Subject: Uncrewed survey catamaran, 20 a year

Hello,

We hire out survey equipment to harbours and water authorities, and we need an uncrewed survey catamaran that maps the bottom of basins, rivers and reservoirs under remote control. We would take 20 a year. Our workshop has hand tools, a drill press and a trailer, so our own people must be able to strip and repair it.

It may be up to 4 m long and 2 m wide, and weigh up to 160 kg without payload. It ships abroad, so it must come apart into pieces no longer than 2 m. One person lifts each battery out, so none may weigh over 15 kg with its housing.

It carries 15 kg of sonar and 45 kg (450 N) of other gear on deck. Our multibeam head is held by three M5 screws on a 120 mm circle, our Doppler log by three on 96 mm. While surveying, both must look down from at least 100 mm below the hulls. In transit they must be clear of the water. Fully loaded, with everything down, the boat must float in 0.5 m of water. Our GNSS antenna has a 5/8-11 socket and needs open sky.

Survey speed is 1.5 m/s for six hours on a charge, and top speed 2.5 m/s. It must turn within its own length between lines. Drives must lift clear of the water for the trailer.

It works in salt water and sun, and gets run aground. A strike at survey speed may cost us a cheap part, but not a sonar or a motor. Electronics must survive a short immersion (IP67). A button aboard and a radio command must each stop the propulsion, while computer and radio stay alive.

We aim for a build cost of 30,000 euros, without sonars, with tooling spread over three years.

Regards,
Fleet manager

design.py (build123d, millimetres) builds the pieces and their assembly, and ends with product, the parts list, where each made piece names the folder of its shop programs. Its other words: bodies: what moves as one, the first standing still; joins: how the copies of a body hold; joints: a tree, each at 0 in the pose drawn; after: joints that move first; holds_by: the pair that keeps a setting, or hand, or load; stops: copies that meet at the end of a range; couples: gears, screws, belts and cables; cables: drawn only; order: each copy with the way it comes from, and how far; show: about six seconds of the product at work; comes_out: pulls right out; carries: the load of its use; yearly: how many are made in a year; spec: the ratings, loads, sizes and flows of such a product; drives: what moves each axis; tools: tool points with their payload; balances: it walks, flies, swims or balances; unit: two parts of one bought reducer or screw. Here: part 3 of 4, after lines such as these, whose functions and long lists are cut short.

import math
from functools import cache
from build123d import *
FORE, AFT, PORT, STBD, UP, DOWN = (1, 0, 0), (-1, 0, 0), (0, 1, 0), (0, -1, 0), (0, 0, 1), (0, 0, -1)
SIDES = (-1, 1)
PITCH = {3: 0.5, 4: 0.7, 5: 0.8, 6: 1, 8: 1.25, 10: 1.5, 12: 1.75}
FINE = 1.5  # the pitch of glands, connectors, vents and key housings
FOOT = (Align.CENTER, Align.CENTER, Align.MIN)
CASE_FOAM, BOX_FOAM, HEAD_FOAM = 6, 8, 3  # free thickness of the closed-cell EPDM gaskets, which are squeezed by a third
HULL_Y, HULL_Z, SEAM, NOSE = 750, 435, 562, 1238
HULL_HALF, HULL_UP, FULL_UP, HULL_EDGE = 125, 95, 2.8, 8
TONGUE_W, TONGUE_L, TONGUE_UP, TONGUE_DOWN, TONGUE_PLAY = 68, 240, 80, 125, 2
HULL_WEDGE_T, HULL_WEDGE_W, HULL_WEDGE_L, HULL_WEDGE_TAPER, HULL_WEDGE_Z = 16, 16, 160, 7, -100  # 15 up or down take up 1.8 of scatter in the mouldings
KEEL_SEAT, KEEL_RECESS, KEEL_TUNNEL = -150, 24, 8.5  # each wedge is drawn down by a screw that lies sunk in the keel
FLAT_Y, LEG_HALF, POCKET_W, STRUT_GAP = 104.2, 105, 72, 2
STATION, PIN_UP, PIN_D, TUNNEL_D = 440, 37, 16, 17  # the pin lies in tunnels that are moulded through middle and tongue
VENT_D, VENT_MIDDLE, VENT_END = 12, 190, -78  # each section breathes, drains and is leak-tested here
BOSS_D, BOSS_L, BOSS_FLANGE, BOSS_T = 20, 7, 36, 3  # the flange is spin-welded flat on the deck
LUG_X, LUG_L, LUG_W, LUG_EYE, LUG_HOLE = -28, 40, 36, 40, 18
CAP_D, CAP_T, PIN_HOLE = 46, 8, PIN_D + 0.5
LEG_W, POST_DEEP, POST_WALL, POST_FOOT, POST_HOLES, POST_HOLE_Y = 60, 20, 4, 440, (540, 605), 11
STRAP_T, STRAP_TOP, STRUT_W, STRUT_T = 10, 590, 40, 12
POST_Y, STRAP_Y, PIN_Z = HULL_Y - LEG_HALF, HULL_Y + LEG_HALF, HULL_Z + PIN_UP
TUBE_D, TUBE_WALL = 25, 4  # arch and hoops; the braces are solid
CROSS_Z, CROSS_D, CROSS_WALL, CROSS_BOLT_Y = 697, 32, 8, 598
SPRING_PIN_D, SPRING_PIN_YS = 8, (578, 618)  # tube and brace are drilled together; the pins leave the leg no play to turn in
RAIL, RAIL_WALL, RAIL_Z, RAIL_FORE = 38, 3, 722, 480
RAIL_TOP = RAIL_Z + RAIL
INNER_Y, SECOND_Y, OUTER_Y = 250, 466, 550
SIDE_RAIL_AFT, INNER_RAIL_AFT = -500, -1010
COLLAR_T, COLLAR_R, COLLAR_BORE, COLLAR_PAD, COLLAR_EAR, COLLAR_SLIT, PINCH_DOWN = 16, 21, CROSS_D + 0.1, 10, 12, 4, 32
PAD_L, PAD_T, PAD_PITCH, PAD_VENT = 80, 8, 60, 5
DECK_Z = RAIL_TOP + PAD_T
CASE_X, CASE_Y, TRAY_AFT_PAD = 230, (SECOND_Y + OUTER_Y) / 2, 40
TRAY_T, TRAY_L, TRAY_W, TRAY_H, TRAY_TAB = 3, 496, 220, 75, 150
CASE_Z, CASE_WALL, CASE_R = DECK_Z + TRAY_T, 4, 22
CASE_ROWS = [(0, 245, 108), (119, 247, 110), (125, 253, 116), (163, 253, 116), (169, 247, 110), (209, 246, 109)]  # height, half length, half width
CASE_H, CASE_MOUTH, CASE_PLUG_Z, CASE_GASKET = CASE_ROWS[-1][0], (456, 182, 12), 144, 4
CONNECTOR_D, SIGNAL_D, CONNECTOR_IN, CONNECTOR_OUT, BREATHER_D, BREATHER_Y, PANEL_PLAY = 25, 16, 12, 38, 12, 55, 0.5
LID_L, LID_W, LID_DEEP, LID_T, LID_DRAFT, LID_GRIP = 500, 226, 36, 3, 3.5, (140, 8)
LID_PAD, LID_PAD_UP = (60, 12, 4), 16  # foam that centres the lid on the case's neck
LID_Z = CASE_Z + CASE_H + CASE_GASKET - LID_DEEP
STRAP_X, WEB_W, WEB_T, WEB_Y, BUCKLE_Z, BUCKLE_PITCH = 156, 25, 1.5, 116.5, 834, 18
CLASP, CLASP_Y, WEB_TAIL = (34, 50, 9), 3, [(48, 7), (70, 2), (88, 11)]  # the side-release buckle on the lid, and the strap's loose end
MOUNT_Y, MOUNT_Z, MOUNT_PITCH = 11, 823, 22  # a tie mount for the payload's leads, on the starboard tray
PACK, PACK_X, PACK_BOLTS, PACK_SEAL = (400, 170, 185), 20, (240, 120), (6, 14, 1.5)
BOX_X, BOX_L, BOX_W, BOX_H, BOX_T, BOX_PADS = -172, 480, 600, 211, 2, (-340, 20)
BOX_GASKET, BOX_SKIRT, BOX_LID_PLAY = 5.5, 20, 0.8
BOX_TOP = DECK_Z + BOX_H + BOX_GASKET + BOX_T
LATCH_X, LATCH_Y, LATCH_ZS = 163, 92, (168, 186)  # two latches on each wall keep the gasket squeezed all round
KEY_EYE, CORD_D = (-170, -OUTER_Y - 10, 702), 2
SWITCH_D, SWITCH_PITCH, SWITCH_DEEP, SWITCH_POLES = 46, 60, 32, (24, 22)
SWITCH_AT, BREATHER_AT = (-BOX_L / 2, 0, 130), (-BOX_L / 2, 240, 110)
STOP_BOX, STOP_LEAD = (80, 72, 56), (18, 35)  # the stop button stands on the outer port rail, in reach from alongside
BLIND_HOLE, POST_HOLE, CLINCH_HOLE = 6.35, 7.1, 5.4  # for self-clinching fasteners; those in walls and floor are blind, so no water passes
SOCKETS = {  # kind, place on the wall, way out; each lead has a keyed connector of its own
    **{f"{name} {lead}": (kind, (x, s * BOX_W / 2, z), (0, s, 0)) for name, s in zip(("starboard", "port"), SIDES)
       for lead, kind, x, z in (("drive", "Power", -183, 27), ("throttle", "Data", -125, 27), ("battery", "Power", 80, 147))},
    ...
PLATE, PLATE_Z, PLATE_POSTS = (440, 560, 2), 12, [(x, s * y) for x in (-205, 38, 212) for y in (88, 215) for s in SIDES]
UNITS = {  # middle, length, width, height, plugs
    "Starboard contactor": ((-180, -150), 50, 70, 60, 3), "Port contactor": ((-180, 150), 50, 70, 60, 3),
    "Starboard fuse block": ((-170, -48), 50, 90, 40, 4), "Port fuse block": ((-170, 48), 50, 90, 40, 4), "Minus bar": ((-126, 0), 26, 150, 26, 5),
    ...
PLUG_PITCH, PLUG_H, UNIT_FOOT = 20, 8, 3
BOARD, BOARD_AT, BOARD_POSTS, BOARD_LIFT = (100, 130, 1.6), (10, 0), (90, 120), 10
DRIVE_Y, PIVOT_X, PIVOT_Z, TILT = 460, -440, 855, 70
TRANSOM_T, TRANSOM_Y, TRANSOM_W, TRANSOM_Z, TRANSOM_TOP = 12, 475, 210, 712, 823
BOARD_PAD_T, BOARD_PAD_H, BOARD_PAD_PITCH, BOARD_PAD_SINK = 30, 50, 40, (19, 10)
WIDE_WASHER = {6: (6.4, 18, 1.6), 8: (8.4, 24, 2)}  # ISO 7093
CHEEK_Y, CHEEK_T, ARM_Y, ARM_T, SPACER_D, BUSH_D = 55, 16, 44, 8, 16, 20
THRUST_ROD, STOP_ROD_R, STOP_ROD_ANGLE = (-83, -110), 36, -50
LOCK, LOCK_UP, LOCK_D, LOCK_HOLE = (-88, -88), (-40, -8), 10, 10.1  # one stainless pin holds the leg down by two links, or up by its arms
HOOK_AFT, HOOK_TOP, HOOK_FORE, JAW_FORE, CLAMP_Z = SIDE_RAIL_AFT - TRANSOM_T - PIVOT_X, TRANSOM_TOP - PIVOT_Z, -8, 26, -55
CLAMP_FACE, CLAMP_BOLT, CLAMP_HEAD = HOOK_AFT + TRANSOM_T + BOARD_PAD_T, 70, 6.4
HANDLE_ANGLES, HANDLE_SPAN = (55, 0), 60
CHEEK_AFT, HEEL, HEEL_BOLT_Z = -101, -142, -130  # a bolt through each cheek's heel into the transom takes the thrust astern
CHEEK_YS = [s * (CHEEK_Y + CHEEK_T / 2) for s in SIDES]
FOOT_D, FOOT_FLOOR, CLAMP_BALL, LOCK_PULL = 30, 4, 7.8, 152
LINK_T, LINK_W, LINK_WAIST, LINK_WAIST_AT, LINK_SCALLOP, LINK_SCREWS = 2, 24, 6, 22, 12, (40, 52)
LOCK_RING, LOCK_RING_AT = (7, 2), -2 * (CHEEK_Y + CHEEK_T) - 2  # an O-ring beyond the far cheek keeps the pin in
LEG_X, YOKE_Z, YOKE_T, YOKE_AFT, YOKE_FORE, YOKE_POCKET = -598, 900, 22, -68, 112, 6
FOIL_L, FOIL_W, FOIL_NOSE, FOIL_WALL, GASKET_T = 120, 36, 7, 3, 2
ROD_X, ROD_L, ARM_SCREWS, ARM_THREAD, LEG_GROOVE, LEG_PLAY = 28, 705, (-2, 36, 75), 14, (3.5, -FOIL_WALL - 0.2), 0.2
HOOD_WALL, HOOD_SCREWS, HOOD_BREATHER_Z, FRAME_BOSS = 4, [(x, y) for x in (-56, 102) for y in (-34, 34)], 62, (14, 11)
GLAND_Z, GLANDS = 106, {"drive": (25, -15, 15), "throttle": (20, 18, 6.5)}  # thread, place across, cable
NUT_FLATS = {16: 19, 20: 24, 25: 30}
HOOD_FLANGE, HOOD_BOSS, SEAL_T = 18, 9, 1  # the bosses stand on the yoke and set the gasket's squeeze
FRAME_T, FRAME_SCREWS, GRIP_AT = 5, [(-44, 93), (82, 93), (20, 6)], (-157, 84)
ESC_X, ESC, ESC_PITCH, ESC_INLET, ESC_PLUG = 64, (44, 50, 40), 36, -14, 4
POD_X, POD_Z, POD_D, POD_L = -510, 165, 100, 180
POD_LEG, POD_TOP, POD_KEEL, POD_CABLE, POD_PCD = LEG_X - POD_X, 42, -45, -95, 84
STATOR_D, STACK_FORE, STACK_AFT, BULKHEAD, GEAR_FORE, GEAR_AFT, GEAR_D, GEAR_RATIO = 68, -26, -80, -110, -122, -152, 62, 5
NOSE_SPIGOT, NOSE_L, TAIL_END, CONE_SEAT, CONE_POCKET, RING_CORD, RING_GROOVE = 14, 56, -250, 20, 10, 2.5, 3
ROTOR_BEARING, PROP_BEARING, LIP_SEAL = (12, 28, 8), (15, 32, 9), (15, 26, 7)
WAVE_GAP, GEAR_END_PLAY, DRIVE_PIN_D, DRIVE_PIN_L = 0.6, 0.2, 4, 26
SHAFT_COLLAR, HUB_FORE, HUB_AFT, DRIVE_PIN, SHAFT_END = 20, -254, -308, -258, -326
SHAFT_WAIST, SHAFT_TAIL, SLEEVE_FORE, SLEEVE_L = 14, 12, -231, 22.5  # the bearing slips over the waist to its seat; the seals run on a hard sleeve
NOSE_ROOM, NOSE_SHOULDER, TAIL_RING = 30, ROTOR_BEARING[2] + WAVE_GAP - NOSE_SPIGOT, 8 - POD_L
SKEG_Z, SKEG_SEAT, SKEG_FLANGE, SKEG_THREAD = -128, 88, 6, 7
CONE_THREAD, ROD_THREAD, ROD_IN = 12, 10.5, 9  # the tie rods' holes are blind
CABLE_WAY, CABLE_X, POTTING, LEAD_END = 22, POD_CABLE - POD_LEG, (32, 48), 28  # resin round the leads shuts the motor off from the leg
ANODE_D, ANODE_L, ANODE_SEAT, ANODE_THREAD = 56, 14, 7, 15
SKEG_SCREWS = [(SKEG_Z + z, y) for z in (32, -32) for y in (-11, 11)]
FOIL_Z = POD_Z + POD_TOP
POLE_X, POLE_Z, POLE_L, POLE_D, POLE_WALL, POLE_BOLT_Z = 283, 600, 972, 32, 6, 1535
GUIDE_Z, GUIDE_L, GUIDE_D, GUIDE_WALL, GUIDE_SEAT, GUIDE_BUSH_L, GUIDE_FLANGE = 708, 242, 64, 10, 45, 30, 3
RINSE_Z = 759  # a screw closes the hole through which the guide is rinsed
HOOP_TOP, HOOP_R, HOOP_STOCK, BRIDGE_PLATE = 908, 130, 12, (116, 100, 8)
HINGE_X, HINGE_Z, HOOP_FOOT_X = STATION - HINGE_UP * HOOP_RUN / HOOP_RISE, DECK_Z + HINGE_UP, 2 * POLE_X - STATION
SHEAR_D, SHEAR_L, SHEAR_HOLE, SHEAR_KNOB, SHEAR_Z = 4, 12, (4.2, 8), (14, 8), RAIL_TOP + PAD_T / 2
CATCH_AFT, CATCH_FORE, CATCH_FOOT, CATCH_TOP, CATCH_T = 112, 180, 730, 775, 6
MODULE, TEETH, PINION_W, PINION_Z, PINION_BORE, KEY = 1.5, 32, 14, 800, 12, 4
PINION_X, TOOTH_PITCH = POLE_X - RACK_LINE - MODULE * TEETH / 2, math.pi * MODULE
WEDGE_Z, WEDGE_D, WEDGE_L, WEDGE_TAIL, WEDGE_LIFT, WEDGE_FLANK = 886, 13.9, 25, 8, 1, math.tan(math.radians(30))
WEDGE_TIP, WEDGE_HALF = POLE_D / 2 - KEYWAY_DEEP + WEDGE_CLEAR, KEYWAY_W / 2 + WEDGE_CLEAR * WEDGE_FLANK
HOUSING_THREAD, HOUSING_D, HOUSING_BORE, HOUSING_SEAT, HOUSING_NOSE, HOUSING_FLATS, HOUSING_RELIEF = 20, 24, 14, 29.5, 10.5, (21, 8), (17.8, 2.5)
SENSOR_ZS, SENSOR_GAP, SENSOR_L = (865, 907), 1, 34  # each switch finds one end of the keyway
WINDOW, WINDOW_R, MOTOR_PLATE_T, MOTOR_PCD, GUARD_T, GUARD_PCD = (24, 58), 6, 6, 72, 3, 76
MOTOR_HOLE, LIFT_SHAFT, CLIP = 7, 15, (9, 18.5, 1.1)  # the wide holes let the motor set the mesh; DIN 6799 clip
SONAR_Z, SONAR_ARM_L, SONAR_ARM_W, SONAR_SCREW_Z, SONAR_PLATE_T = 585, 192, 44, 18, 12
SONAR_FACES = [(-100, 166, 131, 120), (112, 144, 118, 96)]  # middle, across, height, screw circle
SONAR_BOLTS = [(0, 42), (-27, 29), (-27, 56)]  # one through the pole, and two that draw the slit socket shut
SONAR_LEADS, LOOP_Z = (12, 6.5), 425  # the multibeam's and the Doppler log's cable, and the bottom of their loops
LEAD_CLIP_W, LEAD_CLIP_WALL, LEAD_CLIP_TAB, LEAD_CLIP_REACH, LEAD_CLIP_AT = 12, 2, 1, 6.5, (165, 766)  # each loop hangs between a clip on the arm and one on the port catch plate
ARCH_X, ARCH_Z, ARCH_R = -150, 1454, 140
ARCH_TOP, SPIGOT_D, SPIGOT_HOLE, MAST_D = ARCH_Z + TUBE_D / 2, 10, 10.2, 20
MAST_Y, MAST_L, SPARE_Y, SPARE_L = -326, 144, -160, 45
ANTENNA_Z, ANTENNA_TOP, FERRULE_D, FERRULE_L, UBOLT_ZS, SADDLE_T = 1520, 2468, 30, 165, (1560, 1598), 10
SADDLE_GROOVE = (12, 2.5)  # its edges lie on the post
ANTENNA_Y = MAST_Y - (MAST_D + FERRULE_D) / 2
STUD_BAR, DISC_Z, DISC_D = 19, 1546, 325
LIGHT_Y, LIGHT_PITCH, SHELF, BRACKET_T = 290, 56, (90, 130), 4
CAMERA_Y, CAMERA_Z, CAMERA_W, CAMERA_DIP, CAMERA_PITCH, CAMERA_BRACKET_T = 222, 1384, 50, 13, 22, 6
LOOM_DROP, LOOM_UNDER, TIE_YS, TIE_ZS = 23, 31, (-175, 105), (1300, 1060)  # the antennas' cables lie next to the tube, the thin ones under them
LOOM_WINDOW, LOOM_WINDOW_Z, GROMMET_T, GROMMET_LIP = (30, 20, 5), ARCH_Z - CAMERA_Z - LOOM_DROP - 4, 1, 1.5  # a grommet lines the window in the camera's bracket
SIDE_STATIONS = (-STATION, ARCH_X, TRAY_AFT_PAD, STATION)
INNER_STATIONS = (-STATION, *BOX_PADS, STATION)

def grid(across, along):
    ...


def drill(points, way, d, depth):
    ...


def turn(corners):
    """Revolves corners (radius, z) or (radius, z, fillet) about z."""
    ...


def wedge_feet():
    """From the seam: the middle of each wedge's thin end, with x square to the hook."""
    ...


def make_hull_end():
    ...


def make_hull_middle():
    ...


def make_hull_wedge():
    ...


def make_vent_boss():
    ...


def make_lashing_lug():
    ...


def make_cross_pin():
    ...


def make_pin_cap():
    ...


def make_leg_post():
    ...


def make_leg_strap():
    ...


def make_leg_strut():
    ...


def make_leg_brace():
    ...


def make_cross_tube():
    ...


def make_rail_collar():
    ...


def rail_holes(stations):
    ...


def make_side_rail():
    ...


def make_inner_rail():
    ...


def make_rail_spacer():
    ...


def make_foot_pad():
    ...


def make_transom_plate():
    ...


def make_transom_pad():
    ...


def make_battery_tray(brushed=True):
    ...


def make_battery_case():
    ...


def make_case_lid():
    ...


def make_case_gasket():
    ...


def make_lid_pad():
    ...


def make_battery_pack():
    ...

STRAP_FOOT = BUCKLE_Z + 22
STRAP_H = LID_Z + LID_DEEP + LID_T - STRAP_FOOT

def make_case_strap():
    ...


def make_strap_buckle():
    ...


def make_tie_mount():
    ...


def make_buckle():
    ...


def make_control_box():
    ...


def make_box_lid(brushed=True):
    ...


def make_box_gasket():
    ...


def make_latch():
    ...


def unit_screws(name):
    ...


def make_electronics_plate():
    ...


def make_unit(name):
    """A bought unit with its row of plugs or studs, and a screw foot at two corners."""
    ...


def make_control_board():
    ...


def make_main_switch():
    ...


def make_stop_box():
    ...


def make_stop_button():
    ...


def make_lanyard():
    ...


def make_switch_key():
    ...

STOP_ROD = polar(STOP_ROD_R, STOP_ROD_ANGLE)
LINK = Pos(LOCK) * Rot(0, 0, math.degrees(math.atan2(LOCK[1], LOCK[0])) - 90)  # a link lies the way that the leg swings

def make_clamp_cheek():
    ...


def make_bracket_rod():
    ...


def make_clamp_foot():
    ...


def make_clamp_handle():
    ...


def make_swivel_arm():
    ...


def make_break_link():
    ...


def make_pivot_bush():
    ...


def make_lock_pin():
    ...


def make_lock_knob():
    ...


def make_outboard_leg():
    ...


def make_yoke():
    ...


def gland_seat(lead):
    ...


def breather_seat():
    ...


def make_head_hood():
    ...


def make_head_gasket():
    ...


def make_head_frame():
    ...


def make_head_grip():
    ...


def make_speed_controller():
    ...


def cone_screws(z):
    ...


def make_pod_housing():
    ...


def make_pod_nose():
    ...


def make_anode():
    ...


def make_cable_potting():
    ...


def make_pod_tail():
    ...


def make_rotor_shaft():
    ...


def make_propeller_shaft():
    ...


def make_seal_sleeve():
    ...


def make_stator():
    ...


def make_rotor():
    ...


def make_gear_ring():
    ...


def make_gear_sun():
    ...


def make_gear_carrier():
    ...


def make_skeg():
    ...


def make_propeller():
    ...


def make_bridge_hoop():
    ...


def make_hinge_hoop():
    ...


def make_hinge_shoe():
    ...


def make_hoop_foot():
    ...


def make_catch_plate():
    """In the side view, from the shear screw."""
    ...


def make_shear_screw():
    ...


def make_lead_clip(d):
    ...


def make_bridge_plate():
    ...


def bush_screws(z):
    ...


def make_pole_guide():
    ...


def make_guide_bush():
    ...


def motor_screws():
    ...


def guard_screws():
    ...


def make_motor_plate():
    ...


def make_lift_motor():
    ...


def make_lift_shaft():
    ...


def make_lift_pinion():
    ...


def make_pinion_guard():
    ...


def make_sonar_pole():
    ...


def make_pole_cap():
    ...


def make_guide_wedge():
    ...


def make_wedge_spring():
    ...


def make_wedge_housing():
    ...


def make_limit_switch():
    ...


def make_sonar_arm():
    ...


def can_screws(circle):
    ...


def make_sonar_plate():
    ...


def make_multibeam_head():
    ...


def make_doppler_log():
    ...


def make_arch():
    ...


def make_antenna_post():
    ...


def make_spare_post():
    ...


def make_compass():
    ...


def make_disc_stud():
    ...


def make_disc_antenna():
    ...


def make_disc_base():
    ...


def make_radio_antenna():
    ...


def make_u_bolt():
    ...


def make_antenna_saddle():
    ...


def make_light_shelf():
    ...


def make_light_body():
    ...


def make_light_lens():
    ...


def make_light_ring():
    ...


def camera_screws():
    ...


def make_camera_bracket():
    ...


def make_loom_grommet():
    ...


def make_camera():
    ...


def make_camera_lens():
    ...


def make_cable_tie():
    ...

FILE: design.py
# Standard parts

def make_screw(kind, d, length):
    across, high, key = {"cap": {3: (5.5, 3, 2.5), 4: (7, 4, 3), 5: (8.5, 5, 4), 6: (10, 6, 5), 8: (13, 8, 6)},
                         "button": {4: (7.6, 2.2, 2.5), 5: (9.5, 2.75, 3), 6: (10.5, 3.3, 4), 8: (14, 4.4, 5)},
                         "tapping": {3.5: (6.6, 2.9, 2), 4.2: (8, 3.5, 2.5)}}[kind][d]
    crown = [(across / 2, high)] if kind == "cap" else [(across / 2, high / 3), (across / 3, high)]
    with BuildPart() as screw:
        turn([(0, high), (0, -length), (d / 2, -length), (d / 2, 0), (across / 2, 0), *crown])
        with BuildSketch(Plane.XY.offset(high)):
            RegularPolygon(key / 2, 6, major_radius=False)
        extrude(amount=-0.55 * high, mode=Mode.SUBTRACT)
    return screw.part


def make_clamp_bolt():
    with BuildPart() as bolt:
        with BuildSketch():
            RegularPolygon(8, 6, major_radius=False)
        extrude(amount=CLAMP_HEAD)
        turn([(0, 0), (5, 0), (5, 12 - CLAMP_BOLT), (2.5, 10 - CLAMP_BOLT), (2.5, 5 - CLAMP_BOLT), (0, 5 - CLAMP_BOLT)])
        with Locations((0, 0, CLAMP_BALL / 2 - CLAMP_BOLT)):
            Sphere(CLAMP_BALL / 2)
    return bolt.part


def make_nut(d, flats, high, crown=0):
    with BuildPart() as nut:
        with BuildSketch():
            RegularPolygon(flats / 2, 6, major_radius=False)
        extrude(amount=high)
        if crown:
            Cylinder(0.46 * flats, high + crown, align=FOOT)
        drill([(0, 0, 0)], UP, d, high + crown)
    return nut.part


def make_hex_bolt(d, flats, high, length):
    with BuildPart() as bolt:
        with BuildSketch():
            RegularPolygon(flats / 2, 6, major_radius=False)
        extrude(amount=high)
        turn([(0, 0), (d / 2, 0), (d / 2, -length), (0, -length)])
    return bolt.part


def make_ring(bore, outside, high):
    with BuildPart() as ring:
        Cylinder(outside / 2, high, align=FOOT)
        if bore:
            drill([(0, 0, 0)], UP, bore, high)
    return ring.part


def make_o_ring(bore, cord=RING_CORD):
    with BuildPart() as ring:
        Torus((bore + cord) / 2, cord / 2)
    return ring.part


def make_tie_rod():
    with BuildPart() as rod:
        turn([(0, 0), (3, 0), (3, -ROD_L), (0, -ROD_L)])
    return rod.part


def make_clinch_nut():
    with BuildPart() as nut:
        turn([(2, -0.9), (2.7, -0.9), (2.7, 0), (3.95, 0), (3.95, 2), (2, 2)])
    return nut.part


def make_e_clip():
    with BuildPart() as clip:
        with BuildSketch():
            Circle(CLIP[1] / 2)
            Circle(CLIP[0] / 2, mode=Mode.SUBTRACT)
            Rectangle(CLIP[1], 7.6, align=(Align.MIN, Align.CENTER), mode=Mode.SUBTRACT)
        extrude(amount=CLIP[2])
    return clip.part


def make_gland(lead):
    d, _, cord = GLANDS[lead]
    r = NUT_FLATS[d] / 2
    with BuildPart() as gland:
        with BuildSketch():
            RegularPolygon(r, 6, major_radius=False)
        extrude(amount=5)
        turn([(0, -10), (d / 2, -10), (d / 2, 6), (r, 6), (r, d), (r - 3, d + 5), (0, d + 5)])
        drill([(0, 0, -10)], UP, cord + 1, d + 15)
    return gland.part


def make_connector(d):
    """A panel socket with its plug."""
    r = d / 2
    with BuildPart() as connector:
        turn([(0, -CONNECTOR_IN), (r, -CONNECTOR_IN), (r, 0), (r + 3.5, 0), (r + 3.5, 4), (r + 0.5, 4), (r + 0.5, 8), (r + 4.5, 8), (r + 4.5, 24), (r - 0.5, 26), (r - 2.5, CONNECTOR_OUT), (0, CONNECTOR_OUT)])
    return connector.part


def make_lock_nut(d):
    return make_nut(d, NUT_FLATS[d], 5)


def make_breather():
    with BuildPart() as breather:
        with BuildSketch():
            RegularPolygon(8.5, 6, major_radius=False)
        extrude(amount=4)
        turn([(0, -10), (BREATHER_D / 2, -10), (BREATHER_D / 2, 4), (8, 4), (8, 7, 1), (0, 7)])
    return breather.part


def make_blind_nut():
    with BuildPart() as nut:
        turn([(2, -0.9), (BLIND_HOLE / 2 + 0.01, -0.9), (BLIND_HOLE / 2 + 0.01, 0), (4, 0), (4, 3), (2.6, 4), (2.6, 10), (0, 10), (0, 8), (2, 8)])
    return nut.part


def make_plate_standoff():
    with BuildPart() as standoff:
        Cylinder(POST_HOLE / 2 + 0.01, PLATE_Z, align=FOOT)
        drill([(0, 0, PLATE_Z)], DOWN, 5, 8)
    return standoff.part


# Places

def at(point, way=UP, x=None):
    return Plane(point, x_dir=x, z_dir=way).location


def on(frames, *places):
    return [frame * place for frame in frames for place in places or [Pos()]]


def side_view(x, y, z):
    """For a plate drawn in the side view, whose port face lies at y."""
    return at((x, y, z), STBD, FORE)


def both_sides(x, y, z):
    return [at((x, s * y, z), (0, s, 0)) for s in SIDES]


def upright(point, way):
    return at(point, way, Vector(UP).cross(Vector(way)))


HULLS = [Pos(0, s * HULL_Y, HULL_Z) for s in SIDES]
HULL_ENDS = on(HULLS, *[Rot(0, 0, angle) * Pos(SEAM, 0, 0) for angle in (0, 180)])
WEDGE_FEET = on(HULL_ENDS, *wedge_feet())
KEEL_SEATS = on(WEDGE_FEET, at((0, 0, KEEL_SEAT - HULL_WEDGE_Z), DOWN))
VENTS = on(HULL_ENDS, Pos(VENT_END, 0, TONGUE_UP)) + on(HULLS, Pos(VENT_MIDDLE, 0, HULL_UP))
LEGS = [Pos(x * STATION, 0, 0) * Rot(0, 0, angle) for x in SIDES for angle in (180, 0)]

CAPS = on(LEGS, at((0, STRAP_Y + STRAP_T, PIN_Z), PORT), at((0, POST_Y - POST_WALL, PIN_Z), STBD))
RAIL_YS = (-OUTER_Y, -SECOND_Y, -INNER_Y, INNER_Y, SECOND_Y, OUTER_Y)
SIDE_RAILS = [Pos(0, y, RAIL_Z + RAIL / 2) for y in RAIL_YS if abs(y) > INNER_Y]
INNER_RAILS = [Pos(0, s * INNER_Y, RAIL_Z + RAIL / 2) for s in SIDES]
COLLARS = [Pos(x * STATION, y, CROSS_Z) for x in SIDES for y in RAIL_YS]
CROSS_BOLTS = [Pos(x * STATION, s * CROSS_BOLT_Y, CROSS_Z) for x in SIDES for s in SIDES]
PAD_SPOTS = [*((x, s * y) for s in SIDES for x in (TRAY_AFT_PAD, STATION) for y in (SECOND_Y, OUTER_Y)), *((x, s * INNER_Y) for x in BOX_PADS for s in SIDES)]
ARCH_SPOTS = [(ARCH_X, s * SECOND_Y) for s in SIDES]
TRANSOMS = [upright((SIDE_RAIL_AFT, s * TRANSOM_Y, TRANSOM_TOP - BOARD_PAD_H / 2), FORE) for s in SIDES]
TRANSOM_SEATS = on(TRANSOMS, *[Pos(s * BOARD_PAD_PITCH / 2, 0, BOARD_PAD_T - BOARD_PAD_SINK[1]) for s in SIDES])
CASES = [Pos(CASE_X, s * CASE_Y, CASE_Z) for s in SIDES]
STRAPS = on(CASES, *[Pos(x * STRAP_X, 0, STRAP_FOOT - CASE_Z) for x in SIDES])
MOUNT = CASES[0] * upright((TRAY_L / 2 + TRAY_T, MOUNT_Y, MOUNT_Z - CASE_Z), FORE)
LIDS = on(CASES, Pos(0, 0, LID_Z - CASE_Z))
LID_PADS = on(LIDS, *[Rot(0, 0, angle) * Pos(LID_L / 2, 0, 0) * Rot(0, -LID_DRAFT, 0) * upright((0, 0, LID_PAD_UP), AFT) for angle in (0, 180)])
PACK_SEATS = on(CASES, *[at((PACK_X + x, y, 0), DOWN) for x, y in grid(*PACK_BOLTS)])
BUCKLES = on(CASES, *[upright((x * STRAP_X, s * (TRAY_W / 2 + TRAY_T), BUCKLE_Z - CASE_Z), (0, s, 0)) for x in SIDES for s in SIDES])
BOX = Pos(BOX_X, 0, DECK_Z)
LATCHES = [*(BOX * upright((x * BOX_L / 2, s * LATCH_Y, LATCH_ZS[0]), (x, 0, 0)) for x in SIDES for s in SIDES),
           *(BOX * upright((x * LATCH_X, s * BOX_W / 2, LATCH_ZS[0]), (0, s, 0)) for s in SIDES for x in SIDES)]
LATCH_SCREWS = on(LATCHES, *[Pos(0, z - LATCH_ZS[0], 0) for z in LATCH_ZS])
SWITCH = BOX * upright(SWITCH_AT, AFT)
SWITCH_SCREWS = on([SWITCH], *[Pos(s * SWITCH_PITCH / 2, 0, 0) for s in SIDES])
PLATE_TOP = BOX * Pos(0, 0, PLATE_Z + PLATE[2])
UNIT_SEATS = [PLATE_TOP * Pos(UNITS[name][0]) * Pos(x, y) for name in UNITS for x, y in unit_screws(name)]
BOARD_PLACE = BOX * Pos(*BOARD_AT, PLATE_Z + BOARD_LIFT)
PIVOTS = [Pos(PIVOT_X, s * DRIVE_Y, PIVOT_Z) for s in SIDES]
BRACKET_RODS = [(0, 0), THRUST_ROD, STOP_ROD]
CLAMPS = on(PIVOTS, *[at((CLAMP_FACE, y, CLAMP_Z), FORE, UP) * Rot(0, 0, angle) for y, angle in zip(CHEEK_YS, HANDLE_ANGLES)])
LOCKS = both_sides(PIVOT_X + LOCK[0], DRIVE_Y + CHEEK_Y + CHEEK_T, PIVOT_Z + LOCK[1])
LINKS = on(PIVOTS, side_view(0, -ARM_Y - ARM_T, 0) * LINK, side_view(0, ARM_Y + ARM_T, 0) * LINK * Rot(180, 0, 0))
YOKES = [Pos(LEG_X, s * DRIVE_Y, YOKE_Z) for s in SIDES]
HOODS = on(YOKES, Pos(0, 0, GASKET_T))
ESC_SEATS = on(YOKES, *[at((ESC_X + 10, s * ESC_PITCH / 2, -YOKE_T), DOWN) for s in SIDES])
PODS = [at((POD_X, s * DRIVE_Y, POD_Z), FORE, UP) for s in SIDES]
ROTOR_SEATS = on(PODS, Pos(0, 0, -NOSE_SPIGOT), Pos(0, 0, BULKHEAD - ROTOR_BEARING[2]))
PROP_SEATS = on(PODS, Pos(0, 0, GEAR_AFT - PROP_BEARING[2]), Pos(0, 0, GEAR_AFT - 2 * PROP_BEARING[2] - SHAFT_COLLAR))
CONNECTORS = on(CASES, upright((-CASE_ROWS[2][1], 0, CASE_PLUG_Z), AFT))
BREATHERS = [*((place, HOOD_WALL) for place in on(HOODS, breather_seat().location)), *((place, CASE_WALL) for place in on(CASES, upright((-CASE_ROWS[2][1], BREATHER_Y, CASE_PLUG_Z), AFT))),
             (BOX * upright(BREATHER_AT, AFT), BOX_T)]
STOP = Pos(ARCH_X, OUTER_Y, RAIL_TOP)
HINGES = [side_view(HINGE_X, s * INNER_Y + RAIL / 2, HINGE_Z) for s in SIDES]
CATCH_Y = INNER_Y - RAIL / 2 - CATCH_T
SHEARS = [at((HOOP_FOOT_X, s * CATCH_Y, SHEAR_Z), (0, -s, 0), FORE) for s in SIDES]
ARM_BOLTS = [(POLE_X + x, SONAR_ARM_W / 2 + tab, SONAR_Z + up) for (x, up), tab in zip(SONAR_BOLTS, (0, 0, LEAD_CLIP_TAB))]
LEAD_CLIPS = [[at((ARM_BOLTS[2][0], s * SONAR_ARM_W / 2, ARM_BOLTS[2][2]), (0, s, 0), UP), at((LEAD_CLIP_AT[0], CATCH_Y - k * LEAD_CLIP_TAB, LEAD_CLIP_AT[1]), STBD, (s, 0, 0))] for k, s in enumerate(SIDES)]
LIFT = side_view(PINION_X, GUIDE_D / 2 + MOTOR_PLATE_T, PINION_Z)
MOTOR_SEATS = [LIFT * Pos(x, y, MOTOR_PLATE_T) for x, y in motor_screws()]
GUIDE_ENDS = [Pos(POLE_X, 0, GUIDE_Z + GUIDE_L), at((POLE_X, 0, GUIDE_Z), DOWN, FORE)]
WEDGES = [at((POLE_X, s * WEDGE_TIP, WEDGE_Z), (0, s, 0), FORE) for s in SIDES]
PINION = side_view(PINION_X, PINION_W / 2, PINION_Z)
SONAR = upright((POLE_X + SONAR_ARM_L, 0, SONAR_Z), FORE)
SONAR_SEATS = [SONAR * Pos(0, s * SONAR_SCREW_Z, SONAR_PLATE_T) for s in SIDES]
SADDLE = upright((ARCH_X, MAST_Y + math.sqrt(MAST_D ** 2 - SADDLE_GROOVE[0] ** 2) / 2, sum(UBOLT_ZS) / 2), PORT)
LIGHT = Pos(ARCH_X, LIGHT_Y, ARCH_TOP + BRACKET_T)
CAMERA = Pos(ARCH_X, CAMERA_Y, CAMERA_Z) * Rot(0, CAMERA_DIP, 0)
CAMERA_BRACKET = side_view(ARCH_X, CAMERA_Y - CAMERA_W / 2, CAMERA_Z)
FLIP = Rot(180, 0, 0)


def each(piece, places):
    return [place * piece for place in places]


def sockets(kind):
    return [BOX * upright(point, way) for own, point, way in SOCKETS.values() if own == kind]


def behind(places, wall):
    return on(places, Pos(0, 0, -wall) * FLIP)


def unit(name):
    return PLATE_TOP * Pos(UNITS[name][0]) * make_unit(name)


if __name__ == "__main__":
    assembly = Compound(children=[
        *each(make_hull_middle(), HULLS),  # Hull middle
        *each(make_hull_end(), HULL_ENDS),  # Hull end
        *each(make_hull_wedge(), on(WEDGE_FEET, side_view(0, HULL_WEDGE_W / 2, 0))),  # Hull wedge
        *each(make_ring(*WIDE_WASHER[6]), KEEL_SEATS),  # Keel washer
        *each(make_hex_bolt(6, 10, 4, 80), on(KEEL_SEATS, Pos(0, 0, WIDE_WASHER[6][2]))),  # Keel screw
        *each(make_vent_boss(), VENTS),  # Vent boss
        *each(make_breather(), on(VENTS, Pos(0, 0, BOSS_T))),  # Vent plug
        *each(make_lashing_lug(), on(HULL_ENDS, Pos(LUG_X, 0, TONGUE_UP))),  # Lashing lug
        *each(make_cross_pin(), on(LEGS, at((0, POST_Y - POST_WALL, PIN_Z), PORT))),  # Cross pin
        *each(make_pin_cap(), CAPS),  # Pin cap
        *each(make_screw("button", 8, 25), on(CAPS, Pos(0, 0, CAP_T))),  # Cap screw
        *each(make_leg_post(), on(LEGS, Pos(0, POST_Y, POST_FOOT) * Rot(0, 0, 180))),  # Leg post
        *each(make_leg_strap(), on(LEGS, side_view(0, STRAP_Y + STRAP_T, PIN_Z))),  # Leg strap
        *each(make_leg_strut(), on(LEGS, Pos(0, HULL_Y, HULL_Z + HULL_UP + STRUT_GAP))),  # Leg strut
        *each(make_leg_brace(), on(LEGS, Pos(0, POST_Y, CROSS_Z))),  # Leg brace
        *each(make_cross_tube(), [Pos(x * STATION, 0, CROSS_Z) for x in SIDES]),  # Cross tube
        *each(make_screw("cap", 6, 40), on(CROSS_BOLTS, at((CROSS_D / 2, 0, 0), FORE))),  # Cross bolt
        *each(make_nut(6, 10, 5.2, 1.8), on(CROSS_BOLTS, at((-CROSS_D / 2, 0, 0), AFT))),  # Cross bolt nut
        *each(make_ring(SPRING_PIN_D - 2.6, SPRING_PIN_D, CROSS_D), [at((x * STATION - CROSS_D / 2, s * y, CROSS_Z), FORE) for x in SIDES for s in SIDES for y in SPRING_PIN_YS]),  # Spring pin
        *each(make_rail_collar(), on(COLLARS, side_view(0, COLLAR_T / 2, 0))),  # Rail collar
        *each(make_screw("cap", 6, 25), on(COLLARS, at((COLLAR_EAR, 0, -PINCH_DOWN), FORE))),  # Pinch screw
        *each(make_screw("cap", 6, 55), on(COLLARS, *[at((s * PAD_PITCH / 2, 0, RAIL_Z - CROSS_Z - COLLAR_PAD), DOWN) for s in SIDES])),  # Collar screw
        *each(make_nut(6, 10, 5.2, 1.8), on(COLLARS[:6], *[Pos(s * PAD_PITCH / 2, 0, RAIL_TOP - CROSS_Z) for s in SIDES])),  # Collar nut
        *each(make_side_rail(), SIDE_RAILS),  # Side rail
        *each(make_inner_rail(), INNER_RAILS),  # Inner rail
        *each(make_rail_spacer(), on(SIDE_RAILS, *map(Pos, rail_holes(SIDE_STATIONS))) + on(INNER_RAILS, *map(Pos, rail_holes(INNER_STATIONS)))),  # Rail spacer
        *each(make_foot_pad(), [Pos(x, y, RAIL_TOP) for x, y in PAD_SPOTS]),  # Foot pad
        *each(make_foot_pad(), [Pos(x, y, RAIL_TOP) for x, y in ARCH_SPOTS]),  # Arch foot
        *each(make_screw("cap", 6, 45), [at((x + s * PAD_PITCH / 2, y, RAIL_Z), DOWN) for x, y in PAD_SPOTS + ARCH_SPOTS if x != STATION for s in SIDES]),  # Pad screw
        *each(make_transom_plate(), [TRANSOMS[0] * Pos(0, 0, -TRANSOM_T), TRANSOMS[1] * Rot(0, 180, 0)]),  # Transom plate
        *each(make_transom_pad(), TRANSOMS),  # Transom pad
        *each(make_ring(*WIDE_WASHER[6]), TRANSOM_SEATS),  # Transom washer
        *each(make_screw("cap", 6, 30), on(TRANSOM_SEATS, Pos(0, 0, WIDE_WASHER[6][2]))),  # Transom screw
        *each(make_battery_tray(), on(CASES, Pos(0, 0, -TRAY_T))),  # Battery tray
        *each(make_battery_case(), CASES),  # Battery case
        *each(make_case_gasket(), on(CASES, Pos(0, 0, CASE_H + CASE_GASKET - CASE_FOAM))),  # Case gasket
        *each(make_case_lid(), LIDS),  # Case lid
        *each(make_lid_pad(), LID_PADS),  # Lid pad
        *each(make_battery_pack(), on(CASES, Pos(PACK_X, 0, CASE_WALL))),  # Battery pack
        *each(make_ring(*PACK_SEAL), PACK_SEATS),  # Pack screw seal
        *each(make_screw("button", 6, 16), on(PACK_SEATS, Pos(0, 0, PACK_SEAL[2] - 0.3))),  # Pack screw
        *each(make_case_strap(), STRAPS),  # Case strap
        *each(make_strap_buckle(), on(STRAPS, Pos(0, CLASP_Y, STRAP_H + WEB_T))),  # Strap buckle
        *each(make_buckle(), BUCKLES),  # Buckle
        *each(make_ring(0, 4, 12), on(BUCKLES, *[Pos(s * BUCKLE_PITCH / 2, 0, -TRAY_T) for s in SIDES])),  # Buckle stud
        *each(make_nut(4, 7, 3.2, 1.8), on(BUCKLES, *[Pos(s * BUCKLE_PITCH / 2, 0, 3) for s in SIDES])),  # Buckle nut
        MOUNT * make_tie_mount(),  # Tie mount-1
        *each(make_ring(0, 4, 12), [MOUNT * Pos(0, s * MOUNT_PITCH / 2, -TRAY_T) for s in SIDES]),  # Mount stud
        *each(make_nut(4, 7, 3.2, 1.8), [MOUNT * Pos(0, s * MOUNT_PITCH / 2, 3) for s in SIDES]),  # Mount nut
        BOX * make_control_box(),  # Control box-1
        Pos(BOX_X, 0, BOX_TOP) * FLIP * make_box_lid(),  # Box lid-1
        BOX * Pos(0, 0, BOX_H + BOX_GASKET - BOX_FOAM) * make_box_gasket(),  # Box gasket-1
        *each(make_latch(), LATCHES),  # Latch
        *each(make_screw("button", 4, 8), on(LATCH_SCREWS, Pos(0, 0, 2))),  # Latch screw
        *each(make_blind_nut(), behind(LATCH_SCREWS + SWITCH_SCREWS, BOX_T)),  # Blind nut
        SWITCH * make_main_switch(),  # Main switch-1
        *each(make_screw("button", 4, 10), on(SWITCH_SCREWS, Pos(0, 0, 4))),  # Switch screw
        Pos(KEY_EYE) * Rot(0, -35, 0) * side_view(0, 0, 0) * make_switch_key(),  # Switch key-1
        Pos(KEY_EYE[0], -OUTER_Y, KEY_EYE[2]) * make_lanyard(),  # Lanyard-1
        STOP * make_stop_box(),  # Stop box-1
        STOP * Pos(0, 0, STOP_BOX[2]) * make_stop_button(),  # Stop button-1
        *each(make_screw("cap", 6, 45), [STOP * at((s * PAD_PITCH / 2, 0, -RAIL), DOWN) for s in SIDES]),  # Stop box screw
        *each(make_plate_standoff(), [BOX * Pos(spot) for spot in PLATE_POSTS]),  # Plate standoff
        BOX * Pos(0, 0, PLATE_Z) * make_electronics_plate(),  # Electronics plate-1
        *each(make_screw("button", 5, 8), [PLATE_TOP * Pos(spot) for spot in PLATE_POSTS]),  # Plate screw
        unit("Starboard contactor"),  # Contactor-1
        unit("Port contactor"),  # Contactor-2
        unit("Starboard fuse block"),  # Fuse block-1
        unit("Port fuse block"),  # Fuse block-2
        unit("Minus bar"),  # Minus bar-1
        unit("Diode module"),  # Diode module-1
        unit("Converter"),  # Converter-1
        unit("Network switch"),  # Network switch-1
        unit("Radio"),  # Radio-1
        unit("Computer"),  # Computer-1
        unit("Sonar processor"),  # Sonar processor-1
        unit("Motion sensor"),  # Motion sensor-1
        unit("Receiver"),  # Receiver-1
        unit("Fan"),  # Fan-1
        *each(make_clinch_nut(), on(UNIT_SEATS, Pos(0, 0, -PLATE[2]) * FLIP)),  # Clinch nut
        *each(make_screw("button", 4, 8), on(UNIT_SEATS, Pos(0, 0, UNIT_FOOT))),  # Unit screw
        BOARD_PLACE * make_control_board(),  # Control board-1
        *each(make_ring(3, 4.2, BOARD_LIFT), [BOARD_PLACE * Pos(x, y, -BOARD_LIFT) for x, y in grid(*BOARD_POSTS)]),  # Board standoff
        *each(make_screw("cap", 3, 6), [BOARD_PLACE * Pos(x, y, BOARD[2]) for x, y in grid(*BOARD_POSTS)]),  # Board screw
        *each(make_connector(CONNECTOR_D), sockets("Power")),  # Power connector
        *each(make_lock_nut(CONNECTOR_D), behind(sockets("Power"), BOX_T)),  # Power connector nut
        *each(make_connector(CONNECTOR_D), sockets("Data")),  # Data connector
        *each(make_lock_nut(CONNECTOR_D), behind(sockets("Data"), BOX_T)),  # Data connector nut
        *each(make_connector(SIGNAL_D), sockets("Signal")),  # Signal connector
        *each(make_lock_nut(SIGNAL_D), behind(sockets("Signal"), BOX_T)),  # Signal connector nut
        *each(make_connector(SIGNAL_D), sockets("Aerial")),  # Aerial connector
        *each(make_lock_nut(SIGNAL_D), behind(sockets("Aerial"), BOX_T)),  # Aerial connector nut
        *each(make_connector(CONNECTOR_D), CONNECTORS),  # Battery connector
        *each(make_lock_nut(CONNECTOR_D), behind(CONNECTORS, CASE_WALL)),  # Connector nut
        *each(make_breather(), [place for place, _ in BREATHERS]),  # Breather
        *each(make_nut(BREATHER_D, 17, 5), [place * Pos(0, 0, -wall) * FLIP for place, wall in BREATHERS]),  # Breather nut
        *each(make_clamp_cheek(), on(PIVOTS, side_view(0, -CHEEK_Y, 0), side_view(0, CHEEK_Y + CHEEK_T, 0))),  # Clamp cheek
        *each(make_bracket_rod(), on(PIVOTS, *[at((x, -CHEEK_Y, z), PORT) for x, z in BRACKET_RODS])),  # Bracket rod
        *each(make_screw("button", 8, 30), on(PIVOTS, *[place for x, z in BRACKET_RODS for place in both_sides(x, CHEEK_Y + CHEEK_T, z)])),  # Bracket screw
        *each(make_clamp_foot(), CLAMPS),  # Clamp foot
        *each(make_clamp_bolt(), on(CLAMPS, Pos(0, 0, FOOT_FLOOR + CLAMP_BOLT))),  # Clamp bolt
        *each(make_clamp_handle(), on(CLAMPS, Pos(0, 0, FOOT_FLOOR + CLAMP_BOLT))),  # Clamp handle
        *each(make_nut(10, 16, 5), on(PIVOTS, *[at((JAW_FORE, y, CLAMP_Z), FORE, PORT) for y in CHEEK_YS])),  # Clamp lock nut
        *each(make_screw("cap", 8, 40), on(PIVOTS, *[at((CHEEK_AFT, y, HEEL_BOLT_Z), AFT) for y in CHEEK_YS])),  # Heel bolt
        *each(make_lock_pin(), LOCKS),  # Lock pin
        *each(make_lock_knob(), LOCKS),  # Lock knob
        *each(make_o_ring(*LOCK_RING), on(LOCKS, Pos(0, 0, LOCK_RING_AT))),  # Lock O-ring
        *each(make_swivel_arm(), on(PIVOTS, side_view(0, -ARM_Y, 0), side_view(0, ARM_Y + ARM_T, 0))),  # Swivel arm
        *each(make_break_link(), LINKS),  # Break link
        *each(make_screw("button", 5, 10), on(LINKS, *[Pos(x, 0, LINK_T) for x in LINK_SCREWS])),  # Link screw
        *each(make_pivot_bush(), on(PIVOTS, *both_sides(0, ARM_Y + ARM_T, 0))),  # Pivot bush
        *each(make_screw("button", 8, 20), on(YOKES, *[place for x in ARM_SCREWS for place in both_sides(x, ARM_Y + ARM_T, -YOKE_T / 2)])),  # Arm screw
        *each(make_yoke(), YOKES),  # Yoke
        *each(make_outboard_leg(), on(YOKES, Pos(0, 0, FOIL_Z - YOKE_Z))),  # Outboard leg
        *each(make_tie_rod(), on(YOKES, *[Pos(s * ROD_X, 0, POD_Z + POD_D / 2 - ROD_IN + ROD_L - YOKE_Z) for s in SIDES])),  # Tie rod
        *each(make_nut(6, 10, 5.2, 1.8), on(YOKES, *[Pos(s * ROD_X, 0, 0) for s in SIDES])),  # Tie rod nut
        *each(make_speed_controller(), on(YOKES, Pos(ESC_X, 0, 0))),  # Speed controller
        *each(make_ring(4.5, 7, SEAL_T), ESC_SEATS),  # Controller screw seal
        *each(make_screw("cap", 4, 30), on(ESC_SEATS, Pos(0, 0, SEAL_T))),  # Controller screw
        *each(make_head_gasket(), YOKES),  # Head gasket
        *each(make_head_hood(), HOODS),  # Head hood
        *each(make_gland("drive"), on(HOODS, gland_seat("drive").location)),  # Drive gland
        *each(make_lock_nut(GLANDS["drive"][0]), behind(on(HOODS, gland_seat("drive").location), HOOD_WALL)),  # Drive gland nut
        *each(make_gland("throttle"), on(HOODS, gland_seat("throttle").location)),  # Gland
        *each(make_lock_nut(GLANDS["throttle"][0]), behind(on(HOODS, gland_seat("throttle").location), HOOD_WALL)),  # Gland nut
        *each(make_screw("tapping", 4.2, 38), on(YOKES, *[at((x, y, -YOKE_T), DOWN) for x, y in HOOD_SCREWS])),  # Hood screw
        *each(make_head_frame(), on(HOODS, side_view(0, -ARM_Y, 0), side_view(0, ARM_Y + FRAME_T, 0))),  # Head frame
        *each(make_screw("tapping", 3.5, 13), on(HOODS, *[place for x, z in FRAME_SCREWS for place in both_sides(x, ARM_Y + FRAME_T, z)])),  # Frame screw
        *each(make_head_grip(), on(HOODS, at((GRIP_AT[0], -ARM_Y, GRIP_AT[1]), PORT))),  # Head grip
        *each(make_screw("button", 5, 16), on(HOODS, *both_sides(GRIP_AT[0], ARM_Y + FRAME_T, GRIP_AT[1]))),  # Grip screw
        *each(make_pod_housing(), PODS),  # Pod housing
        *each(make_pod_nose(), PODS),  # Pod nose
        *each(make_anode(), on(PODS, Pos(0, 0, NOSE_L))),  # Anode
        *each(make_screw("cap", 6, 20), on(PODS, Pos(0, 0, NOSE_L + ANODE_SEAT))),  # Anode screw
        *each(make_pod_tail(), PODS),  # Pod tail
        *each(make_o_ring(STATOR_D - 2 * RING_CORD), on(PODS, Pos(0, 0, -NOSE_SPIGOT / 2))),  # Nose O-ring
        *each(make_o_ring(GEAR_D - 2 * RING_CORD), on(PODS, Pos(0, 0, TAIL_RING))),  # Tail O-ring
        *each(make_screw("cap", 4, 30), on(PODS, *[Pos(spot) for spot in cone_screws(CONE_SEAT)])),  # Nose screw
        *each(make_screw("cap", 4, 30), on(PODS, *[at(spot, DOWN) for spot in cone_screws(-POD_L - CONE_SEAT)])),  # Tail screw
        *each(make_stator(), PODS),  # Stator
        *each(make_cable_potting(), on(PODS, at((POTTING[0], 0, POD_CABLE), FORE, UP))),  # Cable potting
        *each(make_rotor(), PODS),  # Rotor
        *each(make_rotor_shaft(), PODS),  # Rotor shaft
        *each(make_ring(ROTOR_BEARING[0], 17.1, ROTOR_BEARING[2]), ROTOR_SEATS),  # Rotor bearing inner
        *each(make_ring(17.7, *ROTOR_BEARING[1:]), ROTOR_SEATS),  # Rotor bearing outer
        *each(make_ring(21, 27, WAVE_GAP + 0.2), on(PODS, Pos(0, 0, NOSE_SHOULDER - WAVE_GAP))),  # Wave washer
        *each(make_gear_ring(), PODS),  # Gear ring
        *each(make_gear_sun(), PODS),  # Gear sun
        *each(make_gear_carrier(), PODS),  # Gear carrier
        *each(make_propeller_shaft(), PODS),  # Propeller shaft
        *each(make_seal_sleeve(), on(PODS, Pos(0, 0, SLEEVE_FORE))),  # Seal sleeve
        *each(make_ring(PROP_BEARING[0], 20.4, PROP_BEARING[2]), PROP_SEATS),  # Shaft bearing inner
        *each(make_ring(21, *PROP_BEARING[1:]), PROP_SEATS),  # Shaft bearing outer
        *each(make_ring(*LIP_SEAL), on(PODS, Pos(0, 0, TAIL_END + LIP_SEAL[2]), Pos(0, 0, TAIL_END))),  # Lip seal
        *each(make_ring(0, DRIVE_PIN_D, DRIVE_PIN_L), on(PODS, at((-DRIVE_PIN_L / 2, 0, DRIVE_PIN), FORE))),  # Drive pin
        *each(make_propeller(), PODS),  # Propeller
        *each(make_ring(10.5, 20, 2), on(PODS, at((0, 0, HUB_AFT), DOWN))),  # Propeller washer
        *each(make_nut(10, 16, 8.4, 3), on(PODS, at((0, 0, HUB_AFT - 2), DOWN))),  # Propeller nut
        *each(make_skeg(), on(PODS, at((POD_KEEL, 0, 0), AFT, STBD))),  # Skeg
        *each(make_screw("button", 4, 12), on(PODS, *[at((POD_KEEL - SKEG_FLANGE, y, z), AFT) for z, y in SKEG_SCREWS])),  # Skeg screw
        *each(make_hinge_shoe(), HINGES),  # Hinge shoe
        *each(make_screw("button", 8, 50), both_sides(HINGE_X, INNER_Y + RAIL / 2, HINGE_Z)),  # Hinge bolt
        *each(make_nut(8, 13, 6.8, 2.4), [at((HINGE_X, s * (INNER_Y - RAIL / 2), HINGE_Z), (0, -s, 0)) for s in SIDES]),  # Hinge nut
        *each(make_catch_plate(), [side_view(HOOP_FOOT_X, y, SHEAR_Z) for y in (-CATCH_Y, CATCH_Y + CATCH_T)]),  # Catch plate
        *each(make_shear_screw(), SHEARS),  # Shear screw
        *each(make_hoop_foot(), [Pos(HOOP_FOOT_X, s * INNER_Y, RAIL_TOP) * Rot(0, 0, angle) for s, angle in zip(SIDES, (180, 0))]),  # Hoop foot
        Pos(HOOP_FOOT_X, 0, DECK_Z) * Rot(0, 0, 180) * make_bridge_hoop(),  # Bridge hoop-1
        Pos(STATION, 0, DECK_Z) * make_hinge_hoop(),  # Hinge hoop-1
        Pos(POLE_X, 0, HOOP_TOP + TUBE_D / 2) * make_bridge_plate(),  # Bridge plate-1
        Pos(POLE_X, 0, GUIDE_Z) * make_pole_guide(),  # Pole guide-1

        *each(make_guide_bush(), GUIDE_ENDS),  # Guide bush
        *each(make_screw("button", 4, 10), on(GUIDE_ENDS, *map(Pos, bush_screws(GUIDE_FLANGE)))),  # Bush screw
        LIFT * make_motor_plate(),  # Motor plate-1
        LIFT * make_lift_motor(),  # Lift motor-1
        LIFT * make_lift_shaft(),  # Lift motor shaft-1
        PINION * make_lift_pinion(),  # Lift pinion-1
        PINION * Pos(0, 0, PINION_W) * make_e_clip(),  # Pinion clip-1
        LIFT * Pos(0, 0, MOTOR_PLATE_T) * make_pinion_guard(),  # Pinion guard-1
        *each(make_screw("button", 4, 8), [LIFT * Pos(x, y, MOTOR_PLATE_T + GUARD_T) for x, y in guard_screws()]),  # Guard screw
        *each(make_ring(5.3, 10, 1), MOTOR_SEATS),  # Motor washer
        *each(make_screw("cap", 5, 16), on(MOTOR_SEATS, Pos(0, 0, 1))),  # Motor screw
        *each(make_guide_wedge(), WEDGES),  # Guide wedge
        *each(make_wedge_spring(), on(WEDGES, Pos(0, 0, WEDGE_L))),  # Wedge spring
        *each(make_wedge_housing(), on(WEDGES, Pos(0, 0, HOUSING_SEAT - WEDGE_TIP))),  # Wedge housing
        at((POLE_X + GUIDE_D / 2, 0, RINSE_Z), FORE) * make_screw("button", 6, 8),  # Rinse screw-1
        *each(make_limit_switch(), [at((POLE_X, POLE_D / 2 + SENSOR_GAP, z), STBD) for z in SENSOR_ZS]),  # Limit switch
        *each(make_nut(8, 13, 4), [at((POLE_X, GUIDE_D / 2, z), PORT, FORE) for z in SENSOR_ZS]),  # Limit switch nut
        Pos(POLE_X, 0, POLE_Z) * make_sonar_pole(),  # Sonar pole-1
        Pos(POLE_X, 0, POLE_Z + POLE_L) * make_pole_cap(),  # Pole cap-1
        at((POLE_X, -POLE_D / 2, POLE_BOLT_Z), STBD) * make_screw("cap", 6, 40),  # Pole bolt-1
        side_view(POLE_X, SONAR_ARM_W / 2, SONAR_Z) * make_sonar_arm(),  # Sonar arm-1
        *each(make_screw("cap", 6, 55), [at((x, -y, z), STBD) for x, y, z in ARM_BOLTS]),  # Sonar arm bolt
        *each(make_nut(6, 10, 5.2, 1.8), [at((POLE_X, POLE_D / 2, POLE_BOLT_Z), PORT), *(at(point, PORT) for point in ARM_BOLTS)]),  # Pole nut
        *each(make_lead_clip(SONAR_LEADS[0]), LEAD_CLIPS[0]),  # Multibeam clip
        *each(make_lead_clip(SONAR_LEADS[1]), LEAD_CLIPS[1]),  # Doppler clip
        LEAD_CLIPS[1][1] * Pos(0, 0, LEAD_CLIP_TAB) * make_screw("button", 6, 8),  # Clip screw-1
        SONAR * make_sonar_plate(),  # Sonar plate-1
        *each(make_ring(*WIDE_WASHER[8]), SONAR_SEATS),  # Sonar plate washer
        *each(make_screw("button", 8, 30), on(SONAR_SEATS, Pos(0, 0, WIDE_WASHER[8][2]))),  # Sonar plate screw
        SONAR * Pos(SONAR_FACES[0][0], 0) * make_multibeam_head(),  # Multibeam head-1
        SONAR * Pos(SONAR_FACES[1][0], 0) * make_doppler_log(),  # Doppler log-1
        *each(make_screw("button", 5, 20), [SONAR * Pos(y + a, b, SONAR_PLATE_T) for y, _, _, circle in SONAR_FACES for a, b in can_screws(circle)]),  # Sonar screw
        Pos(ARCH_X, 0, DECK_Z) * make_arch(),  # Arch-1
        Pos(ARCH_X, MAST_Y, ARCH_TOP) * make_antenna_post(),  # Antenna post-1
        Pos(ARCH_X, SPARE_Y, ARCH_TOP) * make_spare_post(),  # Spare post-1
        Pos(ARCH_X, SPARE_Y, ARCH_TOP + SPARE_L) * make_compass(),  # Compass-1
        Pos(ARCH_X, 0, ARCH_TOP) * make_disc_stud(),  # Disc stud-1
        Pos(ARCH_X, 0, DISC_Z) * make_disc_base(),  # Disc antenna base-1
        Pos(ARCH_X, 0, DISC_Z) * make_disc_antenna(),  # Disc antenna-1
        Pos(ARCH_X, ANTENNA_Y, ANTENNA_Z) * make_radio_antenna(),  # Radio antenna-1
        *each(make_u_bolt(), [Pos(ARCH_X, ANTENNA_Y, z) for z in UBOLT_ZS]),  # U-bolt
        SADDLE * make_antenna_saddle(),  # Antenna saddle-1
        *each(make_nut(6, 10, 5.2, 1.8), [SADDLE * Pos(x, y, SADDLE_T) for x, y in grid(FERRULE_D + 6, UBOLT_ZS[1] - UBOLT_ZS[0])]),  # U-bolt nut
        LIGHT * Pos(0, 0, -BRACKET_T) * make_light_shelf(),  # Light shelf-1
        LIGHT * make_light_body(),  # Light body-1
        LIGHT * make_light_lens(),  # Light lens-1
        LIGHT * make_light_ring(),  # Light ring-1
        *each(make_screw("button", 5, 12), [LIGHT * at((s * LIGHT_PITCH / 2, 0, -BRACKET_T), DOWN) for s in SIDES]),  # Light screw
        CAMERA_BRACKET * make_camera_bracket(),  # Camera bracket-1
        CAMERA_BRACKET * Pos(0, LOOM_WINDOW_Z) * make_loom_grommet(),  # Loom grommet-1
        CAMERA * make_camera(),  # Camera-1
        CAMERA * make_camera_lens(),  # Camera lens-1
        *each(make_screw("button", 4, 12), [CAMERA_BRACKET * Pos(x, y, CAMERA_BRACKET_T) for x, y in camera_screws()]),  # Camera screw
        *each(make_cable_tie(), [*(upright((ARCH_X, y, ARCH_Z), PORT) for y in TIE_YS), *(Pos(ARCH_X, SECOND_Y, z) for z in TIE_ZS)]),  # Cable tie
    ])


# Bill of pieces

def made(material, finish, *names, **words):
    return {name: {"folder": name.lower().replace(" ", "_"), "material": material, "finish": finish, **words} for name in names}


def standard(**sizes):
    return {name.replace("_", " "): {"bought": size, "material": "stainless steel 316", "finish": "stainless steel"} for name, size in sizes.items()}


def bought(name, finish, material, grams, threads=(), **words):
    return {"bought": name, "finish": finish, "material": material, "grams": grams, **({"threads": list(threads)} if threads else {}), **words}


def thread(d, point, way, length, male=False, pitch=None):
    return {"male": male, "d": d, "pitch": pitch or PITCH[d], "from": list(point), "to": list(Vector(point) + Vector(way) * length)}


def panel_fitting(name, what, d, length, finish, material, grams):
    """A gland or connector, and its nut."""
    return {name: bought(what, finish, material, grams, [thread(d, (0, 0, 0), DOWN, length, True, FINE)]),
            f"{name} nut": bought(f"locknut M{d}x{FINE}", "black plastic", "PA6", 2, [thread(d, (0, 0, 0), UP, 5, pitch=FINE)])}


def bought_unit(what, finish, grams):
    return bought(what, finish, "PBT-GF30" if "plastic" in finish else "aluminium 6063-T6", grams)


ALLOY, SHEET, STAINLESS, ACETAL = "aluminium 6061-T6", "aluminium 5052-H32", "stainless steel 316", "acetal (POM)"
SILVER, WHITE, GREY, BLACK, YELLOW = "aluminium", "white paint", "#8f9198 paint", "black paint", "#ffd91a plastic"
MOTOR, GEARBOX = "frameless brushless motor 68 x 54, 24 V 1000 W 6000 rpm, with Hall sensors and thermistor", "planetary gearbox 62 mm, 5:1, 12 Nm"
LIFT_MOTOR = "sealed worm gearmotor 24 V 30 W, 14 Nm at 9 rpm, self-locking, with encoder and keyed shaft"
STOP_STATION, STRAP = "emergency stop station IP67, latching, 24 V 6 A, with threaded inserts", "polyester webbing strap 25 mm with side-release buckle"
DISC, LAMP, LENS = "GNSS ground-plane antenna 325 mm, 5/8-11 socket, TNC plug", "all-round navigation light, LED 24 V 3 W, with threaded inserts", "network camera IP67, PoE 4 W"

PIECES = {
    **made("HDPE", YELLOW, "Hull middle", "Hull end", "Vent boss", "Lashing lug"),
    **made(ALLOY, SILVER, "Leg post", "Leg strap", "Leg strut", "Cross tube", "Side rail", "Inner rail", "Arch foot", "Transom plate", "Bracket rod", "Swivel arm", "Head grip", "Catch plate",
           "Antenna post", "Spare post", "Disc stud", "Antenna saddle", "Light shelf", "Camera bracket", "Sonar arm", "Sonar pole", "Rail spacer", "Leg brace", "Arch"),
    **made(ALLOY, WHITE, "Bridge hoop", "Hinge hoop", "Hinge shoe", "Hoop foot", "Foot pad", "Bridge plate", "Pole guide", "Motor plate"),
    **made(ALLOY, BLACK, "Rail collar", "Pin cap"),
    **made(ALLOY, GREY, "Yoke", "Pod housing", "Pod nose", "Pod tail"),
    **made(ALLOY, SILVER, "Clamp cheek", threads=[thread(10, (JAW_FORE, CLAMP_Z, CHEEK_T / 2), AFT, JAW_FORE - HOOK_FORE)]),
    **made("aluminium 6063-T6", GREY, "Outboard leg"),
    **made(SHEET, SILVER, "Electronics plate", "Head frame", "Break link"),
    **made(SHEET, WHITE, "Battery tray", "Control box", "Box lid"),
    **made(STAINLESS, "stainless steel", "Cross pin", "Lock pin", "Rotor shaft", "Propeller shaft", "Lift pinion", "Wedge housing"),
    **made("stainless steel 304", "stainless steel", "Wedge spring"),
    **made(ACETAL, "black plastic", "Pivot bush", "Hull wedge"),
    **made(ACETAL, "white plastic", "Guide bush", "Guide wedge", "Sonar plate"),
    **made("HDPE", "black plastic", "Transom pad"),
    **made("HDPE", "white plastic", "Battery case"),
    **made("ASA", "white plastic", "Case lid"),
    **made("foam", "black rubber", "Case gasket", "Box gasket", "Head gasket"),
    **made("PA12", BLACK, "Head hood"),
    **made("PA12", "black plastic", "Skeg", "Pinion guard"),
    **made("PA12", "#f2622e plastic", "Clamp handle"),
    **made("FR4", "green", "Control board"),
